Builders of milling machines, gantries and handling axes need a flanged linear guide carriage block. It carries a machine table along a profile rail that is already bolted to the bed. Tables push, lift and pull sideways as the axis turns over or cuts, so the block must carry the same load in all these directions. It works in oil, coolant mist and fine chips. Fitters slide it on and off the rail, and nothing may fall out while it is off. One grease point, usable at either end, must serve the whole block. Worn end seals must be replaceable without opening the running parts.

The interfaces are fixed:
- **Rail:** 28 mm wide and 26 mm high, with a ridge on each side. Each 45° flank of a ridge has a ground groove of 2.45 mm radius. Groove centres lie 13.25 mm either side of the middle, 17.25 and 25.75 mm above the foot.
- **Table:** size 30 flange pattern to ISO 12090-1, 90 mm wide. Four M10 screws from above on 72 x 52 mm, or M8 cap screws from below. The side datum is 31 mm from the rail's side.

We expect to sell 50,000 a year. Our works machines, grinds, heat-treats, presses and moulds. Regular suppliers cast, forge, extrude, sinter, mould rubber, plate and stock standard hardware.

| Target | Value |
|---|---|
| Static rating: down, up, either side | at least 40 kN |
| Dynamic rating, 100 km basis | at least 25 kN |
| Speed | 2 m/s |
| Push force, unloaded | at most 20 N |
| Table face above rail foot | 42 ± 0.1 mm |
| Length, with grease fitting | at most 120 mm |
| Mass | at most 1.3 kg |
| Working temperature | 10 to 70 °C |
| Manufacturing cost | at most €30 |

**Design reasoning**

**What the rail already decides**

The rail offers four grooves at 45°, so the block gets four rows of balls. The upper two carry downward load, the lower two carry lift, and both rows of one side carry side load. In each of these directions two rows share the load, which makes the four equal.

The 2.45 mm groove also picks the ball. A 5 mm ball does not seat, because its radius is larger than the groove's. A 4.5 mm ball gives a ratio of groove radius to ball diameter of 0.544, a loose fit with a small contact. The 4.763 mm (3/16 inch) ball gives 0.514 and is a stock size. The block's raceways take the same 2.45 mm radius.

**How long the block must be**

With a rating factor of about 104 N/mm² for this groove fit, 14 loaded balls a row give 104 x 28 x 4.763² x sin 45° = 47 kN static. Twelve a row give 40 kN, with nothing spare. They also need only a 58 mm body, which ends 29 mm from the middle, while the seats for the M8 heads reach 33.25 mm.

Going longer costs mass and length. The body weighs about 14 g per millimetre, and the ends with the grease nipple add 37 mm. An 82 mm body would use up the length limit and nearly all the mass limit. I settle on 70.4 mm.

Spacers between the balls would run more quietly. With 1 mm spacers, though, only 12 balls fit in a row, and the static rating falls back to 40 kN. The balls therefore run against each other.

**Bringing the balls back**

Return tubes outside the legs would save deep drilling, but the M8 heads start right beside the legs. The return paths are therefore 5.2 mm bores inside the legs, 0.44 mm wider than the ball. About 4.7 mm of steel separates them from the raceways.

Each turn has a radius of 4.84 mm. A circuit holds 36 balls: 15 places on each straight and three in each turn. At a pitch of 4.84 mm, 36 x 0.077 = 2.8 mm stays free, so the balls are not packed tight.

At 2 m/s the balls pass through the block at 1 m/s. A 0.44 g ball then presses on the turn with 0.00044 x 1² / 0.00484 = 0.09 N. Plastic turns can take that, so each end gets one moulded cap holding all four turns. Two small acetal guides form their inner walls. The same cap fits both ends, which saves a mould.

**Legs that want to spread**

At 45°, 40 kN of lift also pushes each leg outward with 20 kN. The lever from the lower contact to the middle of the web is 19.5 mm. The vertical forces act 21.1 mm apart, at the contact and the M10 screw. Together they bend the web with 20 x (19.5 + 21.1) = 812 N·m. At its thinnest the web is 12.8 mm deep and 70.4 mm long, which gives 422 MPa in bending plus 22 MPa in tension. The bolted table braces the block, which lowers these figures. They leave out the notch effect of the 0.5 mm inner corners and of the two tapped holes in the ceiling, though, so the web's strength and fatigue life have yet to be worked out before release.

The core must be tough and the raceways hard, so the body is case-hardening steel 20MnCr5. A soft body with hard raceway strips would add four ground parts and their joints.

At 50,000 a year and €30, I forge the blank rather than mill the flanges and opening from solid. It is milled, drilled and tapped soft, carburised, then ground. Shallow reliefs divide the top into three bands, so less area needs grinding. The raceways open by 0.025 mm in radius over their last 7 mm, so a ball takes up its load gradually.

**Keeping the balls in off the rail**

Steel strips 0.7 mm thick shut the open side of the rows: one under the ceiling for the upper pair and one under each leg. Their edges stand 0.25 mm from the balls and leave an opening of 4.41 mm. In the caps, the window between ball path and rail is 4.5 mm wide. Both are narrower than the ball.

The return path lies 0.1 mm nearer the ridge than the row, so a ball leaving the row lands on the thicker side of the cap's scoop. The strips are stamped from DC01 and phosphated, which is cheap at this volume.

**Grease from either end**

Each cap has an M6 x 0.75 brass port on its centreline. One takes an angled nipple and the other a plug, and they can change places. A channel in the cap's inner face, closed by the body, leads to both guides. A hole in the middle of each guide feeds its upper and lower turn over equal distances. One port thus reaches all four circuits, and the balls carry the grease along.

**Keeping coolant and chips out**

Each end seal has a raised lip cut 0.25 mm smaller than the rail. Its wiping land is only 0.4 mm long, to limit drag. Bottom seals close the gaps under the legs and run from one end seal to the other. All seals are HNBR for oil and 70 °C, moulded onto steel that locates them.

Polyamide swells in coolant. Each cap is therefore centred by one spigot near its middle, while two more sit in horizontal slots and set only its height.

Two M3 screws hold each cap by its legs, with their heads sunk under the end seal. Two longer ones pass through the seal and the cap. Taking those out, and any nipple at that end, frees the seal while the cap stays on.

**Bought parts**

Balls, button head screws, nipple and plug are bought in. The nipple's taper thread tightens 0.5 mm before its hexagon seats, which leaves over half a turn to aim the head.

**Order of assembly**

1. Screw the upper retainer into the body, then the two lower retainers with their seals.
2. Grease the rear cap, fill it with the balls of its turns and its guides, and screw it on.
3. Feed the remaining balls in from the front.
4. Fill and fit the front cap in the same way.
5. Fit the end seals, the plug and the nipple.

**Check against the brief**

| Target | Verdict |
|---|---|
| Static 40 kN, four directions | To be tested. Calculated at 47 kN with every ball fully loaded, but above about 31 kN the contact is estimated to reach the groove's shoulder, which could dent |
| Dynamic 25 kN | To be tested; estimate 28 kN |
| 2 m/s | To be tested |
| Push force 20 N | To be tested; estimate 15 N at most |
| Height 42 ± 0.1 mm | Nominal 42 mm; tolerance to be tested on ground blocks |
| Length 120 mm | Met: about 108 mm with nipple, 98.6 mm over the lips |
| Mass 1.3 kg | Met: 1.1 kg |
| 10 to 70 °C | To be tested; materials chosen for it |
| Oil, coolant mist, fine chips | To be tested on the sealed block |
| €30 | Not costed; the full sum is due before release. Forged blank, one cap for both ends and stamped strips serve it |
| Fixed interfaces | Met: 90 mm wide, M10 on 72 x 52 mm, M8 from below, datum 31 mm from the rail |
| Nothing lost off the rail | Not yet shown: nominal openings of about 4.4 to 4.6 mm hold a 4.763 mm ball, but the tolerances and play of strips and caps must be added up |
| One grease point, either end | Met in layout; equal feed to be tested |
| End seals replaceable | Met: two screws each, after removing the nipple at that end |

Some weak spots remain. Heavy chips need the machine's own covers. A worn bottom seal means replacing its retainer too, and taking that off lets out the lower row of balls. The small retainer screws depend on thread-locker, whose hold in hot oil is to be tested.

At 40 kN the contact runs past the groove's shoulder. About (31 / 40)^(1/3) = 0.92 of its width still lies in the groove and, as the pressure fades toward the ends, carries 1.5 x 0.92 - 0.5 x 0.92³ = 99% of a ball's load. Were the shoulder reached at only 25 kN, it would be 97%, and the calculated 47 kN is 17% above the need. That figure takes all 14 balls as fully loaded, though, while the raceway between the opened ends is 56.4 mm long, room for under 12. The end balls' share and the pressure at the shoulder must be worked out first. The static test must still show that the shoulders stay free of dents at 40 kN.

design.py (build123d, millimetres) builds the pieces and their assembly, and ends with product, the parts list, where each made piece names the folder of its shop programs. Its other words: bodies: what moves as one, the first standing still; joins: how the copies of a body hold; joints: a tree, each at 0 in the pose drawn; followers: pushed along until they touch; rolls: how it runs on the floor; order: each copy with the way it comes from, and how far; show: about six seconds of the product at work; along: threaded on before the wire is fixed; pushed: stays until it is moved on; part_of: the larger machine; yearly: how many are made in a year; spec: the ratings, loads, sizes and flows of such a product.

FILE: design.py
"""Flanged linear guide carriage, size 30: four endless rows of balls for a 28 mm profile rail."""
from itertools import pairwise
from math import cos, radians, sin, tan

from build123d import *


# Rail 30, 28 x 26, which belongs to the machine; right half of its section, (x, z)
RAIL = [(14, -7), (14, 0.2), (9.5, 4.7), (9.5, 9.4), (14, 13.9), (14, 15.1), (10.1, 19)]
RIDGE_X, RIDGE_Z = RAIL[0][0], 14.5
RAIL_GAP = 0.3
LAND_X, NOTCH_X, NOTCH_W = 13.8, RIDGE_X + RAIL_GAP, 2.5

# Body: flange block 30, ISO 12090-1
WIDTH, HEIGHT, LENGTH = 90, 35, 70.4
MOUNT_X, MOUNT_Y, MOUNT_D, MOUNT_SINK = 72, 52, 10, 11.2
SPOT_D, SPOT_Z = 14.5, 18  # seats for ISO 4762 M8 from below
LEG_W, FLANGE_X, FLANGE_Z, DATUM_Z = 59, 44, 17.5, 24.3
FLANGE_R, ROOT_R = 3, 2  # radii of stock cutters
BAND_W, RELIEF_W, RELIEF_DEPTH = 20.6, 15.4, 0.5
EDGE, CORNER_EDGE, BREAK = 1, 0.5, 0.3
CEILING_Z, REBATE_X, REBATE_Z, INNER_R = 21.7, 22, 4.1, 0.5

# Ball circuits: 4 x 36 balls of 3/16 inch at 45 degrees of contact, rated 28 kN dynamic
BALL_D, GROOVE_R, BORE_D, MOUTH_D = 4.763, 2.45, 5.2, 5.6
CROWN, CROWN_L = 0.025, 7  # the raceways open toward their ends, so that a ball takes its load gradually
ROW_X, ROW_RISE = 13.2, 4.2
RETURN_RISE = ROW_RISE - 0.1  # a ball that leaves its row lands on the thick side of the scoop
BALL_PITCH, ROW_BALLS, TURN_BALLS = 4.84, 15, 3
TURN_STEP = 180 / TURN_BALLS
TURN_R = BALL_PITCH / 2 / sin(radians(TURN_STEP / 2))
TURN_X, TURN_Y = ROW_X + TURN_R, ROW_BALLS * BALL_PITCH / 2
LEAD = TURN_Y - LENGTH / 2
GROOVE_SHIFT = (GROOVE_R - BALL_D / 2) * cos(radians(45))
CIRCUITS = [(side, level) for side in (1, -1) for level in (1, -1)]
BORES = [(side * (TURN_X + TURN_R), RIDGE_Z + level * RETURN_RISE) for side, level in CIRCUITS]

# End cap and return guide
CAP_W, CAP_T, CAP_BOTTOM, CAP_TOP, CAP_CORNER, CAP_FOOT_R, DRAFT = 58.8, 10, 1.2, 33.8, 1.4, 2, 0.6
PORT_Z, PORT_D, PORT_PITCH = 28, 6, 0.75  # M6 x 0.75 grease port
INSERT_D, INSERT_L, THROAT_D = 8, 7, 6.4
SCREW_D, SCREW_CLEAR = 3, 3.4
BUTTON_HEADS = {3: (5.7, 1.65, 2), 2.5: (4.7, 1.4, 1.5)}  # ISO 7380: across, high, key
SEAL_SCREWS = [(side * 14, 27.3) for side in (1, -1)]
LEG_SCREWS = [(side * 25, 5.3) for side in (1, -1)]
HEAD_ROOM_D, HEAD_ROOM_DEPTH, TAP_DEPTH, TAP_DRILL, TAP_DRILL_DEPTH = 6, 2.5, 7, 2.5, 9
LEG_SPIGOTS = [(side * 26.5, RIDGE_Z) for side in (1, -1)]  # in slots: they set only the cap's height
SPIGOTS = [*LEG_SPIGOTS, (7, 25)]  # the third centres the cap, which swells both ways from it
SPIGOT_D, SPIGOT_H, SPIGOT_HOLE_DEPTH, SPIGOT_PLAY, GUIDE_PLAY = 2.5, 2, 3.5, 0.07, 0.1
SLOT_L, SLOT_DEPTH = 3.6, 2.4
SCOOP_X, SCOOP_W, SCOOP_DEPTH, SCOOP_RADII = 13.35, 4.5, 5.7, (3, 1)
CHANNEL_Z, CHANNEL_W, CHANNEL_DEPTH, WELL_D, CORING_R = 31, 1.6, 1.5, 8.4, 0.7
GUIDE_R, GUIDE_L, GUIDE_HOLLOW_W, FEED_D, CHEEK_DRAFT, FLARE = 3, 16, 2, 1.4, 3, 10
FEED_GROOVE = (1.6, 5.6, 1)
GATE_ROOM = (2 * GUIDE_R - 0.4, GUIDE_L + 1)
GUIDES = [(side * TURN_X, RIDGE_Z) for side in (1, -1)]
CORINGS = [(8.7, 26.6, 3.6, 10, 7), (14, 23.3, 4.6, 1.8, 5), (22.4, 27.5, 9.8, 8.2, 7),  # x, z, width, height, depth
           (25.9, 15.8, 3, 12, 3.2), (26.3, RIDGE_Z, 2, 2.2, 8)]
BRIDGE_CORING = (21.3, 10, 1.5, 6)  # z, width, height, depth in the inner face

# Retainers and bottom seals
STRIP_T, STRIP_L, BEND_R, LEAN, PUNCH_R = 0.7, 70, 0.8, 15, 0.5
UPPER_Z, LOWER_Z = CEILING_Z - STRIP_T, REBATE_Z - STRIP_T
TONGUE_X, TONGUE_W, LOWER_L, RECESS_X, RECESS_Z = 15.5, 4, 88.4, 18.5, 4.3
STRIP_SCREW_D, STRIP_SCREW_CLEAR, STRIP_SCREW_X, STRIP_SCREW_Y = 2.5, 2.7, 18.6, 22
STRIP_TAP_DEPTH, STRIP_DRILL, STRIP_DRILL_DEPTH = 4.1, 2.05, 4.8
UPPER_SCREWS = [(0, end * STRIP_SCREW_Y) for end in (1, -1)]
LOWER_SCREWS = [(side * STRIP_SCREW_X, y) for side in (1, -1) for _, y in UPPER_SCREWS]
WIPER = [(12.3, 1.5), (16, 1.8), (16, REBATE_Z), (14.4, REBATE_Z), (14.4, 2.6), (12.3, 2.1)]
PAD_W, PAD_L, PAD_T, PAD_SQUEEZE, END_SQUEEZE = 4, 12, 1.7, 0.3, 0.2
KEEP_R = BALL_D / 2 + 0.25  # to a retainer's edge, which leaves an opening 0.35 under the ball's size
KEEP_X = ROW_X - KEEP_R * cos(radians(LEAN))
KEEP_RISE = ROW_RISE + KEEP_R * sin(radians(LEAN))
UPPER_BEND_X = KEEP_X - (UPPER_Z - RIDGE_Z - KEEP_RISE) / tan(radians(LEAN))
LOWER_BEND_X = KEEP_X + (RIDGE_Z - KEEP_RISE - REBATE_Z) * tan(radians(LEAN))

# End seal
SEAL_T, LIP_H, SCREW_WINDOW, PORT_WINDOW = 1.8, 2.3, 7, 9.6
LIP_ROOT = [(14.8, CAP_BOTTOM), (12.2, 5.1), (12.2, 7.5), (16.7, 12), (16.7, 16.2), (11.3, 21.6)]
LIP_TIP = [(12.3, 2.3), (10.7, 4.7), (10.7, 8.8), (14.8, 12.9), (14.8, 16), (10.6, 20.2)]
LIP_BLEND, DIMPLE_D, DIMPLE_DEPTH = 1, 0.9, 0.3
DIMPLES = [(7.5, 26.8), (21.3, 26.8), (21.3, 7.5)]
LIP_GRIP, LIP_LAND, LIP_RELIEF = 0.25, 0.4, 1.2
CORE_T, CORE_INSET, CORE_GAP, PORT_CLEAR = 0.8, 0.8, 2.4, 6.4

# Grease nipple, cone head 6.5 at 67.5 degrees, and plug
NIPPLE_AF, NIPPLE_HEX_H, NIPPLE_ANGLE, NIPPLE_TURN = 8, 2.5, 67.5, 165
ELBOW_D, ELBOW_L, ELBOW_R, ELBOW_H = 7.4, 9.8, 2.4, 6.5
HEAD_AF, HEAD_SEAT, HEAD_HEX_H, HEAD_BORE = 7, 2, 1.6, 1.8
HEAD = [(3.2, 3.6), (2.6, 4.4), (2.6, 4.9), (3.25, 5.5), (3.25, 6), (2.2, 8.8), (HEAD_BORE / 2, 8.8), (HEAD_BORE / 2, 3.6)]
CHECK_BALL_D, CHECK_BALL_Z = 2.4, 7.8
NIPPLE_THREAD_L, NIPPLE_BORE = 6, 2.5
NIPPLE_LIFT = 0.5  # the taper thread is tight before the hexagon seats, with over half a turn left to aim the head
PLUG_L, PLUG_AF, PLUG_SOCKET = 6, 3, 2

ENDS = [Rot(0, 0, turn) * Plane.XZ.offset(LENGTH / 2).location for turn in (0, 180)]
INSERT_AT = Pos(0, PORT_Z, CAP_T - INSERT_L)
FACE_DOWN = Rot(180, 0, 0)
ON_BASE = (Align.CENTER, Align.CENTER, Align.MIN)
SUNK = (Align.CENTER, Align.CENTER, Align.MAX)


def mirrored(half):
    return half + [(-x, z) for x, z in reversed(half)]


def rows(x=ROW_X, shift=0):
    """The four ball rows at x, shifted along their lines of contact, away from the rail."""
    return [(side * (x + shift), RIDGE_Z + level * (ROW_RISE + shift)) for side, level in CIRCUITS]


def rail_section(gap, grooves=True):
    """The rail's section with a gap all round."""
    with BuildSketch() as section:
        Polygon(*mirrored(RAIL), align=None)
        offset(amount=gap, kind=Kind.INTERSECTION)
        if grooves:
            with Locations(*rows(shift=GROOVE_SHIFT)):
                Circle(GROOVE_R - gap, mode=Mode.SUBTRACT)
    return section.sketch


def body_section():
    band, floor, leg = BAND_W / 2, HEIGHT - RELIEF_DEPTH, LEG_W / 2
    opening = [(ROW_X, CEILING_Z), (ROW_X, REBATE_Z + EDGE), (ROW_X + EDGE, REBATE_Z), (REBATE_X, REBATE_Z), (REBATE_X, EDGE), (REBATE_X + EDGE, 0)]
    outside = [(leg - EDGE, 0), (leg, EDGE), (leg, FLANGE_Z), (FLANGE_X, FLANGE_Z), (FLANGE_X, DATUM_Z), (WIDTH / 2, DATUM_Z), (WIDTH / 2, HEIGHT - EDGE)]
    top = [(WIDTH / 2 - EDGE, HEIGHT), (band + RELIEF_W, HEIGHT), (band + RELIEF_W - RELIEF_DEPTH, floor), (band + RELIEF_DEPTH, floor), (band, HEIGHT)]
    radii = {(FLANGE_X, FLANGE_Z): FLANGE_R, (leg, FLANGE_Z): ROOT_R, (ROW_X, CEILING_Z): INNER_R}
    with BuildSketch() as section:
        Polygon(*mirrored(opening + outside + top), align=None)
        for (x, z), radius in radii.items():
            fillet([v for v in section.vertices() if abs(abs(v.X) - x) + abs(v.Y - z) < 0.01], radius)
        with Locations(*mirrored([(FLANGE_X + ROOT_R, DATUM_Z)])):  # coves under the datum edges
            Circle(ROOT_R, mode=Mode.SUBTRACT)
        with Locations((0, RIDGE_Z)):  # lands that help to keep the balls in, notched for the rail's ridges
            Rectangle(2 * LAND_X, 2 * ROW_RISE, mode=Mode.SUBTRACT)
            Rectangle(2 * NOTCH_X, NOTCH_W, mode=Mode.SUBTRACT)
        with Locations(*rows(shift=-GROOVE_SHIFT)):  # raceways
            Circle(GROOVE_R, mode=Mode.SUBTRACT)
    return section.sketch


def cap_outline():
    with BuildSketch() as outline:
        with Locations((0, (CAP_TOP + CAP_BOTTOM) / 2)):
            Rectangle(CAP_W, CAP_TOP - CAP_BOTTOM)
        fillet(outline.vertices().group_by(Axis.Y)[0], CAP_FOOT_R)
        chamfer(outline.vertices().group_by(Axis.Y)[-1], CAP_CORNER)
    return outline.sketch


def cap_blank():
    """The end cap without its pockets. It lies on its inner face, y up the block."""
    outside = Plane.XY.offset(CAP_T).rotated((0, 180, 0))
    with BuildPart() as blank:
        with BuildSketch():
            add(cap_outline())
            add(rail_section(RAIL_GAP), mode=Mode.SUBTRACT)
            Rectangle(2 * RECESS_X, 2 * RECESS_Z, mode=Mode.SUBTRACT)  # takes the ends of the bottom seals
        extrude(amount=CAP_T, taper=DRAFT)
        for x, z, width, height, depth in CORINGS:
            with BuildSketch(outside), Locations((x, z), (-x, z)):
                RectangleRounded(width, height, CORING_R)
            extrude(amount=depth, taper=1, mode=Mode.SUBTRACT)
        with BuildSketch(outside), Locations(*SEAL_SCREWS, *LEG_SCREWS):
            Circle(SCREW_CLEAR / 2 + CAP_T * tan(radians(DRAFT)))
        extrude(amount=CAP_T, taper=DRAFT, mode=Mode.SUBTRACT)
        with Locations((0, 0, CAP_T)), Locations(*LEG_SCREWS):
            Hole(HEAD_ROOM_D / 2, HEAD_ROOM_DEPTH)
        with BuildSketch(), Locations(*SPIGOTS):
            Circle(SPIGOT_D / 2 - SPIGOT_PLAY)
        extrude(amount=-SPIGOT_H)
        chamfer(blank.edges().group_by(Axis.Z)[0], BREAK)
    return blank.part


def cap_pockets():
    """The hollows in the cap's inner face."""
    with BuildPart() as pockets:
        with Locations((TURN_X, RIDGE_Z + RETURN_RISE)):
            add(turn_pocket())
        mirror(about=Plane.ZX.offset(RIDGE_Z))
        mirror(about=Plane.YZ)
        with Locations(*GUIDES):
            add(guide_blank(GUIDE_PLAY))
        with BuildSketch():  # grease channel from the port to both guides
            with BuildLine():
                FilletPolyline(*mirrored([(TURN_X, RIDGE_Z), (TURN_X, CHANNEL_Z)]), radius=CHANNEL_W)
            trace(line_width=CHANNEL_W)
            with Locations((0, PORT_Z)):
                Circle(WELL_D / 2)
            with Locations(*GUIDES):  # room for the guides' gate marks
                Rectangle(*GATE_ROOM)
        extrude(amount=CHANNEL_DEPTH)
        with Locations((0, PORT_Z)):
            Cylinder(THROAT_D / 2, CAP_T - INSERT_L, align=ON_BASE)
        z, width, height, depth = BRIDGE_CORING
        with BuildSketch(), Locations((0, z)):
            RectangleRounded(width, height, CORING_R)
        extrude(amount=depth, taper=DRAFT)
    return pockets.part


def core_outline():
    with BuildSketch() as outline:
        with Locations((0, (CAP_TOP + CAP_BOTTOM) / 2)):
            Rectangle(CAP_W - 2 * CORE_INSET, CAP_TOP - CAP_BOTTOM - 2 * CORE_INSET)
        chamfer(outline.vertices(), CAP_CORNER)
        add(rail_section(CORE_GAP, grooves=False), mode=Mode.SUBTRACT)
    return outline.sketch


def lip_opening():
    """A little smaller than the rail, and relieved behind the lip except at its feet, which meet the bottom seals."""
    with BuildPart() as opening:
        for height, gap in ((0, LIP_RELIEF), (SEAL_T + LIP_H - LIP_LAND, -LIP_GRIP)):
            with BuildSketch(Plane.XY.offset(height)):
                add(rail_section(gap))
        loft(ruled=True)
        split(bisect_by=Plane.ZX.offset(LIP_TIP[0][1]))
        extrude(rail_section(-LIP_GRIP), amount=SEAL_T + LIP_H)
    return opening.part


def guide_blank(play=0):
    """A half cylinder on a low base, along y."""
    with BuildPart() as blank:
        with BuildSketch(Plane.XZ):
            SlotCenterToCenter(2 * LEAD, 2 * (GUIDE_R + play), rotation=90)
        extrude(amount=GUIDE_L, both=True)
        with BuildSketch():
            Rectangle(4 * GUIDE_R, GUIDE_L + 2 * play)
        extrude(amount=2 * GUIDE_R, taper=2, mode=Mode.INTERSECT)
    return blank.part


def guide_hollows():
    """In a guide's back: the grease passage, and the flared mouths of the turns."""
    with BuildPart() as hollows:
        with BuildSketch(Plane.XZ) as section:
            Trapezoid(GUIDE_HOLLOW_W, CHANNEL_DEPTH, 90 - CHEEK_DRAFT, align=(Align.CENTER, Align.MIN))
            fillet(section.vertices().group_by(Axis.Y)[-1], BREAK)
        extrude(amount=GUIDE_L, both=True)
        with GridLocations(2 * TURN_R, 2 * RETURN_RISE, 2, 2):
            Cone(BORE_D / 2 + LEAD * tan(radians(FLARE)), BORE_D / 2, LEAD, align=ON_BASE)
    return hollows.part


def turn_pocket():
    """The room of the upper right ball turn, about y, with drafted cheeks and flared mouths."""
    with BuildPart() as pocket:
        with BuildSketch(Plane.XY.offset(LEAD)) as half:
            with BuildLine():
                track = CenterArc((TURN_R, 0), BORE_D / 2, CHEEK_DRAFT - 90, 180 - 2 * CHEEK_DRAFT)
                cheek = (track @ 1).Y + (track @ 1).X * tan(radians(CHEEK_DRAFT))
                Polyline(track @ 1, (0, cheek), (0, -cheek), track @ 0)
            make_face()
        revolve(axis=Axis((0, 0, LEAD), (0, -1, 0)), revolution_arc=180)
        extrude(pocket.faces().filter_by(Plane.XY), amount=LEAD, taper=-FLARE)
        # A window toward the rail, narrower than a ball, gives the scoop a blunt lip outside the balls' way
        with BuildSketch(Plane((SCOOP_X - TURN_X, 0, 0), x_dir=(1, -1, 0), z_dir=(-1, -1, 0))) as window:
            Trapezoid(SCOOP_W, SCOOP_DEPTH, 90 - DRAFT, align=(Align.CENTER, Align.MIN))
            for corner, radius in zip((0, -1), SCOOP_RADII):
                fillet(window.vertices().group_by(Axis.Y)[-1].sort_by(Axis.X)[corner], radius)
        extrude(amount=BORE_D / 2)
    return pocket.part


def make_body():
    with BuildPart() as spot_face:
        Cylinder(SPOT_D / 2, SPOT_Z, align=ON_BASE)
        fillet(spot_face.edges().sort_by(Axis.Z)[-1], INNER_R)
    with BuildPart() as body:
        with BuildSketch(Plane.XZ):
            add(body_section())
        extrude(amount=LENGTH / 2, both=True)
        with BuildSketch(Plane.YZ) as side:
            Rectangle(LENGTH, HEIGHT, align=(Align.CENTER, Align.MIN))
            chamfer(side.vertices().group_by(Axis.Y)[-1], EDGE)
        extrude(amount=WIDTH, both=True, mode=Mode.INTERSECT)
        with BuildSketch() as plan:
            Rectangle(WIDTH, LENGTH)
            chamfer(plan.vertices(), CORNER_EDGE)
        extrude(amount=HEIGHT, mode=Mode.INTERSECT)
        with Locations((0, 0, HEIGHT)), GridLocations(MOUNT_X, MOUNT_Y, 2, 2):
            CounterSinkHole(MOUNT_D / 2, MOUNT_SINK / 2, counter_sink_angle=90)
        with GridLocations(MOUNT_X, MOUNT_Y, 2, 2):
            add(spot_face.part, mode=Mode.SUBTRACT)
        for z, places in ((CEILING_Z, UPPER_SCREWS), (REBATE_Z, LOWER_SCREWS)):
            with Locations(Pos(0, 0, z) * FACE_DOWN), Locations(*places):
                CounterSinkHole(STRIP_SCREW_D / 2, STRIP_SCREW_CLEAR / 2, STRIP_TAP_DEPTH, 90)
                Hole(STRIP_DRILL / 2, STRIP_DRILL_DEPTH)
        with BuildSketch(*ENDS), Locations(*LEG_SPIGOTS):
            SlotOverall(SLOT_L, SPIGOT_D)
        extrude(amount=-SLOT_DEPTH, mode=Mode.SUBTRACT)
        with Locations(*ENDS):
            with Locations(*BORES):  # return bores
                CounterSinkHole(BORE_D / 2, MOUTH_D / 2, LENGTH / 2, 90)
            with Locations(*rows(shift=-GROOVE_SHIFT)):  # crown and lead-in of the raceways
                Cone(GROOVE_R, GROOVE_R + CROWN, CROWN_L, align=SUNK, mode=Mode.SUBTRACT)
                Cone(0, MOUTH_D / 2, MOUTH_D / 2, align=SUNK, mode=Mode.SUBTRACT)
            with Locations(*SEAL_SCREWS, *LEG_SCREWS):
                CounterSinkHole(SCREW_D / 2, SCREW_CLEAR / 2, TAP_DEPTH, 90)
                Hole(TAP_DRILL / 2, TAP_DRILL_DEPTH)
            with Locations(*SPIGOTS):
                CounterSinkHole(SPIGOT_D / 2, SCREW_CLEAR / 2, SPIGOT_HOLE_DEPTH, 90)
    return body.part


def make_end_cap():
    with BuildPart() as cap:
        add(cap_blank())
        add(cap_pockets(), mode=Mode.SUBTRACT)
        with Locations((0, PORT_Z, CAP_T)):
            Hole(INSERT_D / 2, INSERT_L)
    return cap.part


def make_return_guide():
    with BuildPart() as guide:
        add(guide_blank())
        with Locations((0, RETURN_RISE, LEAD), (0, -RETURN_RISE, LEAD)):
            Torus(TURN_R, BORE_D / 2, major_angle=180, rotation=(90, 0, 0), align=None, mode=Mode.SUBTRACT)
        add(guide_hollows(), mode=Mode.SUBTRACT)
        Hole(FEED_D / 2)
        with Locations((0, 0, LEAD + GUIDE_R)):  # from the middle, the grease has the same way to both turns
            Box(*FEED_GROOVE, align=SUNK, mode=Mode.SUBTRACT)
    return guide.part


def strip(line, screws, tongues=False):
    """A bent strip along y, on the right of the line."""
    with BuildPart() as bent:
        with BuildSketch(Plane.XZ):
            with BuildLine():
                FilletPolyline(*line, radius=BEND_R)
                offset(amount=STRIP_T, side=Side.RIGHT)
            make_face()
        extrude(amount=STRIP_L / 2, both=True)
        if tongues:  # they carry the bottom seal on under the caps
            with Locations((TONGUE_X, 0, LOWER_Z)):
                Box(TONGUE_W, LOWER_L, STRIP_T, align=ON_BASE)
        fillet([edge for edge in bent.edges() if abs(edge.length - STRIP_T) < 0.001], PUNCH_R)
        with Locations(*screws):
            Hole(STRIP_SCREW_CLEAR / 2)
    return bent.part


def make_upper_retainer():  # screwed to the body's ceiling
    underside = mirrored([(KEEP_X, RIDGE_Z + KEEP_RISE), (UPPER_BEND_X, UPPER_Z)])
    return strip(underside, UPPER_SCREWS)


def make_lower_retainer():  # screwed flat into the body's rebate, whose wall sets its place
    top = [(KEEP_X, RIDGE_Z - KEEP_RISE), (LOWER_BEND_X, REBATE_Z), (REBATE_X, REBATE_Z)]
    return strip(top, LOWER_SCREWS[:2], tongues=True)


def make_bottom_seal():  # its lip wipes the slope of the rail's foot, and its ends press on the end seals
    end = LENGTH / 2 + CAP_T + END_SQUEEZE
    with BuildPart() as seal:
        with BuildSketch(Plane.XZ):
            Polygon(*WIPER, align=None)
        extrude(amount=end, both=True)
        with BuildSketch(Plane.XY.offset(REBATE_Z)):  # pads that press on the walls of the caps' recesses
            with Locations((RECESS_X + PAD_SQUEEZE - PAD_W / 2, 0)), GridLocations(0, 2 * end - PAD_L, 1, 2):
                RectangleRounded(PAD_W, PAD_L, INNER_R)
        extrude(amount=-PAD_T)
        add(make_lower_retainer(), mode=Mode.SUBTRACT)
    return seal.part


def make_seal_core():
    with BuildPart() as core:
        with BuildSketch() as plate:
            add(core_outline())
            fillet(plate.vertices(), PUNCH_R)
            with Locations(*SEAL_SCREWS):
                Circle(SCREW_CLEAR / 2, mode=Mode.SUBTRACT)
            with Locations((0, PORT_Z)):
                Circle(PORT_CLEAR / 2, mode=Mode.SUBTRACT)
        extrude(amount=CORE_T)
    return core.part


def make_end_seal():
    with BuildPart() as seal:
        extrude(cap_outline(), amount=SEAL_T)
        fillet(seal.edges().group_by(Axis.Z)[-1], BREAK)
        for height, half in ((SEAL_T, LIP_ROOT), (SEAL_T + LIP_H, LIP_TIP)):
            with BuildSketch(Plane.XY.offset(height)) as lip:
                Polygon(*mirrored(half), align=None)
                fillet(lip.vertices().sort_by(Axis.Y)[2:], LIP_BLEND)
        loft(ruled=True)
        add(lip_opening(), mode=Mode.SUBTRACT)
        with Locations(*SEAL_SCREWS):
            Hole(SCREW_WINDOW / 2)
        with Locations((0, PORT_Z)):
            Hole(PORT_WINDOW / 2)
        with Locations((0, 0, SEAL_T)), Locations(*mirrored(DIMPLES)):
            Hole(DIMPLE_D / 2, DIMPLE_DEPTH)
        add(make_seal_core(), mode=Mode.SUBTRACT)
    return seal.part


def make_port_insert(bore=PORT_D):  # knurled outside
    with BuildPart() as insert:
        Cylinder(INSERT_D / 2, INSERT_L, align=ON_BASE)
        Hole(bore / 2)
    return insert.part


def make_plug():  # set screw DIN 913
    with BuildPart() as plug:
        Cylinder(PORT_D / 2, PLUG_L, align=ON_BASE)
        chamfer(plug.edges().filter_by(GeomType.CIRCLE), CORNER_EDGE)
        with BuildSketch(Plane.XY.offset(PLUG_L)):
            RegularPolygon(PLUG_AF / 2, 6, major_radius=False)
        extrude(amount=-PLUG_SOCKET, mode=Mode.SUBTRACT)
    return plug.part


def hexagon(flats, height):
    with BuildPart() as nut:
        Cylinder(flats * 0.57, height, align=ON_BASE)
        chamfer(nut.edges().filter_by(GeomType.CIRCLE), height / 8)
        with BuildSketch():
            RegularPolygon(flats / 2, 6, major_radius=False, rotation=30)
        extrude(amount=height, mode=Mode.INTERSECT)
    return nut.part


def make_grease_nipple():
    with BuildPart() as head:
        with BuildSketch(Plane.XZ) as profile:
            Polygon(*HEAD, align=None)
            fillet(profile.vertices().filter_by_position(Axis.Y, 4, 7), 0.4)
        revolve(axis=Axis.Z)
        with Locations((0, 0, HEAD_SEAT)):
            add(hexagon(HEAD_AF, HEAD_HEX_H), rotation=(0, 0, 30))
        with Locations((0, 0, CHECK_BALL_Z)):
            Sphere(CHECK_BALL_D / 2)
    with BuildPart() as nipple:
        with BuildSketch(Plane.XZ) as profile:
            Rectangle(ELBOW_D / 2, ELBOW_L, align=Align.MIN)
            fillet(profile.vertices().group_by(Axis.Y)[-1].sort_by(Axis.X)[-1], ELBOW_R)
            Rectangle(PORT_D / 2, NIPPLE_THREAD_L, align=(Align.MIN, Align.MAX))
        revolve(axis=Axis.Z)
        add(hexagon(NIPPLE_AF, NIPPLE_HEX_H))
        with Locations(Pos(0, 0, ELBOW_H) * Rot(0, NIPPLE_ANGLE, 0)):
            with Locations((0, 0, HEAD_SEAT)):
                Cylinder(ELBOW_D * 0.55, ELBOW_D, align=ON_BASE, mode=Mode.SUBTRACT)
            add(head.part)
            Cylinder(HEAD_BORE / 2, HEAD_SEAT + HEAD_HEX_H, align=ON_BASE, mode=Mode.SUBTRACT)
        Hole(NIPPLE_BORE / 2, ELBOW_H)
    return nipple.part


def make_screw(d, length):
    across, high, key = BUTTON_HEADS[d]
    crown, rim = (0.6 * key, high), (across / 2, BREAK)
    with BuildPart() as screw:
        with BuildSketch(Plane.XZ):
            with BuildLine():
                Polyline(crown, (0, high), (0, -length), (d / 2, -length), (d / 2, 0), (across / 2, 0), rim)
                RadiusArc(crown, rim, 0.56 * across)
            make_face()
        revolve(axis=Axis.Z)
        with BuildSketch(Plane.XY.offset(0.5)):
            RegularPolygon(key / 2, 6, major_radius=False)
        extrude(amount=high, mode=Mode.SUBTRACT)
    return screw.part


def make_ball():
    with BuildPart() as ball:
        Sphere(BALL_D / 2)
    return ball.part


def stretches():
    """The turns and straights of each side as a ball passes them: name, joint, and the balls' places in plan."""
    for side, hand in ((1, "right"), (-1, "left")):
        for way, turn, straight in ((-1, "front turns", "loaded rows"), (1, "rear turns", "return rows")):
            centre, arm = Vector(side * TURN_X, way * TURN_Y, RIDGE_Z), Vector(-side * way * TURN_R, 0, 0)
            yield (f"{hand} {turn}", {"type": "hinge", "at": centre, "axis": [0, 0, -side], "range": [0, TURN_STEP]},
                   [centre + arm.rotate(Axis.Z, -side * n * TURN_STEP) for n in range(TURN_BALLS)])
            yield (f"{hand} {straight}", {"type": "slide", "at": centre - arm, "axis": [0, -way, 0], "range": [0, BALL_PITCH]},
                   [centre - arm - Vector(0, way * n * BALL_PITCH, 0) for n in range(ROW_BALLS)])


BALLS = [(name, at + Vector(0, 0, level * ROW_RISE)) for name, _, places in stretches() for at in places for level in (1, -1)]

if __name__ == "__main__":
    cap, guide, core, seal, ball = make_end_cap(), make_return_guide(), make_seal_core(), make_end_seal(), make_ball()
    lower, wiper = make_lower_retainer(), make_bottom_seal()
    long_screw, short_screw, strip_screw = make_screw(SCREW_D, 16), make_screw(SCREW_D, 12), make_screw(STRIP_SCREW_D, 4)
    assembly = Compound(children=[
        Location() * make_body(),  # Body-1
        *[end * cap for end in ENDS],  # End cap
        *[end * INSERT_AT * make_port_insert() for end in ENDS],  # Port insert
        *[end * Pos(x, z) * guide for end in ENDS for x, z in GUIDES],  # Return guide
        Location() * make_upper_retainer(),  # Upper retainer-1
        *[Rot(0, 0, turn) * lower for turn in (0, 180)],  # Lower retainer
        *[Rot(0, 0, turn) * wiper for turn in (0, 180)],  # Bottom seal
        *[Pos(x, y, z) * FACE_DOWN * strip_screw for z, places in ((UPPER_Z, UPPER_SCREWS), (LOWER_Z, LOWER_SCREWS)) for x, y in places],  # Retainer screw
        *[end * Pos(0, 0, CAP_T) * core for end in ENDS],  # Seal core
        *[end * Pos(0, 0, CAP_T) * seal for end in ENDS],  # End seal
        *[end * Pos(x, z, CAP_T - HEAD_ROOM_DEPTH) * short_screw for end in ENDS for x, z in LEG_SCREWS],  # Cap screw
        *[end * Pos(x, z, CAP_T + CORE_T) * long_screw for end in ENDS for x, z in SEAL_SCREWS],  # Seal screw
        ENDS[0] * Pos(0, PORT_Z, CAP_T + CORE_T + NIPPLE_LIFT) * Rot(0, 0, NIPPLE_TURN) * make_grease_nipple(),  # Grease nipple-1
        ENDS[1] * Pos(0, PORT_Z, CAP_T - PLUG_L) * make_plug(),  # Plug-1
        *[Pos(at) * ball for _, at in BALLS],  # Ball
    ])

BALL_Y = {f"Ball-{n}": at.Y for n, (_, at) in enumerate(BALLS, 1)}
TRAINS = {name: [f"Ball-{n}" for n, ball in enumerate(BALLS, 1) if ball[0] == name] for name, _, _ in stretches()}


def put(copies, way, travel=25):
    return {"put": copies, "from": [0, way, 0], "travel": travel}


def cap_steps(n, way):
    """A cap is greased and filled with the balls of its turns and its guides, then screwed on."""
    turning = [copy for copy, y in BALL_Y.items() if way * y > TURN_Y + 1]
    filling = [{"put": [f"End cap-{n}"]}, put([f"Port insert-{n}"], way), *[put([copy], -way) for copy in turning],
               put([f"Return guide-{2 * n - 1}", f"Return guide-{2 * n}"], -way)]
    return [{"group": f"cap {n}", "steps": filling}, put([f"@cap {n}"], way), put([f"Cap screw-{2 * n - 1}", f"Cap screw-{2 * n}"], way)]


def seal_steps(n, way):
    return [{"group": f"seal {n}", "steps": [{"put": [f"Seal core-{n}"]}, put([f"End seal-{n}"], way)]},
            put([f"@seal {n}"], way), put([f"Seal screw-{2 * n - 1}", f"Seal screw-{2 * n}"], way)]


def from_below(*copies):
    return {"put": list(copies), "from": [0, 0, -1], "travel": 30}


def strip_steps(n):
    return [{"group": f"strip {n}", "steps": [{"put": [f"Lower retainer-{n}"]}, from_below(f"Bottom seal-{n}")]},
            from_below(f"@strip {n}"), from_below(f"Retainer screw-{2 * n + 1}", f"Retainer screw-{2 * n + 2}")]


def pitch_steps(n):
    start, end = ({name: joint["range"][k] for name, joint, _ in stretches()} for k in (0, 1))
    return [{"move": {"roll": 2 * n * BALL_PITCH, **end}, "seconds": 0.75, "steady": True}, {"move": start, "seconds": 0}]


def port_thread(male, start, end):
    return [{"male": male, "d": PORT_D, "pitch": PORT_PITCH, "from": start, "to": end}]


product = {
    "name": "Flanged linear guide carriage, size 30",
    "yearly": 50000,
    "part_of": "machine axis on a size 30 profile rail",
    "pieces": {
        "Body": {"folder": "body", "material": "case-hardening steel 20MnCr5", "finish": "steel"},
        "End cap": {"folder": "end_cap", "material": "PA6-GF30", "finish": "black plastic"},
        "Return guide": {"folder": "return_guide", "material": "acetal (POM)", "finish": "black plastic"},
        "Upper retainer": {"folder": "upper_retainer", "material": "steel DC01", "finish": "blackened steel"},  # phosphated
        "Lower retainer": {"folder": "lower_retainer", "material": "steel DC01", "finish": "blackened steel"},  # phosphated
        "Bottom seal": {"folder": "bottom_seal", "material": "rubber HNBR", "finish": "black rubber"},
        "Seal core": {"folder": "seal_core", "material": "steel DC01", "finish": "blackened steel"},  # phosphated
        "End seal": {"folder": "end_seal", "material": "rubber HNBR", "finish": "black rubber"},
        "Port insert": {"folder": "port_insert", "material": "brass C360", "finish": "brass", "threads": port_thread(False, [0, 0, INSERT_L], [0, 0, 0])},
        "Plug": {"bought": "socket set screw DIN 913, M6 x 0.75, 6 long, with sealing patch", "material": "steel", "finish": "blackened steel", "grams": 1,
                 "threads": port_thread(True, [0, 0, PLUG_L], [0, 0, 0])},
        # The screws are set with thread-locker, at 0.3 N m.
        "Retainer screw": {"bought": "ISO7380 M2.5x4", "finish": "blackened steel"},
        "Cap screw": {"bought": "ISO7380 M3x12", "finish": "blackened steel"},
        "Seal screw": {"bought": "ISO7380 M3x16", "finish": "blackened steel"},
        "Grease nipple": {"bought": "grease nipple JIS B 1575, taper thread M6 x 0.75 with sealing patch, 67.5 degrees, with check ball",
                          "material": "brass", "finish": "nickel", "grams": 6, "threads": port_thread(True, [0, 0, 0], [0, 0, -NIPPLE_THREAD_L])},
        "Ball": {"bought": f"BALL {BALL_D}"},
    },
    "bodies": {"block": ["Body-1"], **TRAINS},  # each ball is free and spins, and each of the four circuits runs by itself
    "joins": [[f"{moulding}-{n}", f"{metal}-{n}", "overmould"] for n in (1, 2)
              for moulding, metal in (("End cap", "Port insert"), ("End seal", "Seal core"), ("Bottom seal", "Lower retainer"))],
    # A range is one ball pitch, which brings each ball to the place of the next; the balls go round both ways without end
    "joints": [{"name": name, "on": "block", "moves": name, **joint} for name, joint, _ in stretches()],
    "followers": [{"joint": ahead, "between": [TRAINS[ahead][0], TRAINS[behind][-2]], "pushed": True}
                  for behind, ahead in pairwise(TRAINS) if "front" not in ahead],
    "rolls": {"along": [0, -1, 0], "wheels": []},
    # Port inserts, end seals and bottom seals are joined in their moulds, not put on; the ball class sets the play on the rail
    "order": [
        {"put": ["Body-1"]}, from_below("Upper retainer-1"), from_below("Retainer screw-1", "Retainer screw-2"),
        *strip_steps(1), *strip_steps(2), *cap_steps(2, 1),
        *[put([copy], -1, 90) for copy in sorted(BALL_Y, key=BALL_Y.get, reverse=True) if abs(BALL_Y[copy]) < TURN_Y + 1],
        *cap_steps(1, -1), *seal_steps(1, -1), *seal_steps(2, 1), put(["Plug-1"], 1), put(["Grease nipple-1"], -1),
    ],
    "show": [step for n in range(1, 9) for step in pitch_steps(n)],
    "spec": {
        "size": [WIDTH, None, HEIGHT], "grams": 1100,
        "mates": [["Body-1", "flange block 30"], ["Body-1", "flange block 30 top"]],
        # The static rating, the same upward and sideways; raceways and balls pass it to the rail, and the legs' feet carry none
        "loads": [{"on": "Body-1", "newtons": 46800, "way": [0, 0, -1], "at": [0, 0, HEIGHT]}],
        "flows": [{"of": "grease", "bar": 5, "in": [0, -LENGTH / 2 - CAP_T, PORT_Z], "out": [x, -TURN_Y - TURN_R + BALL_D / 2, z], "bore": 1} for x, z in rows(TURN_X)],
    },
}
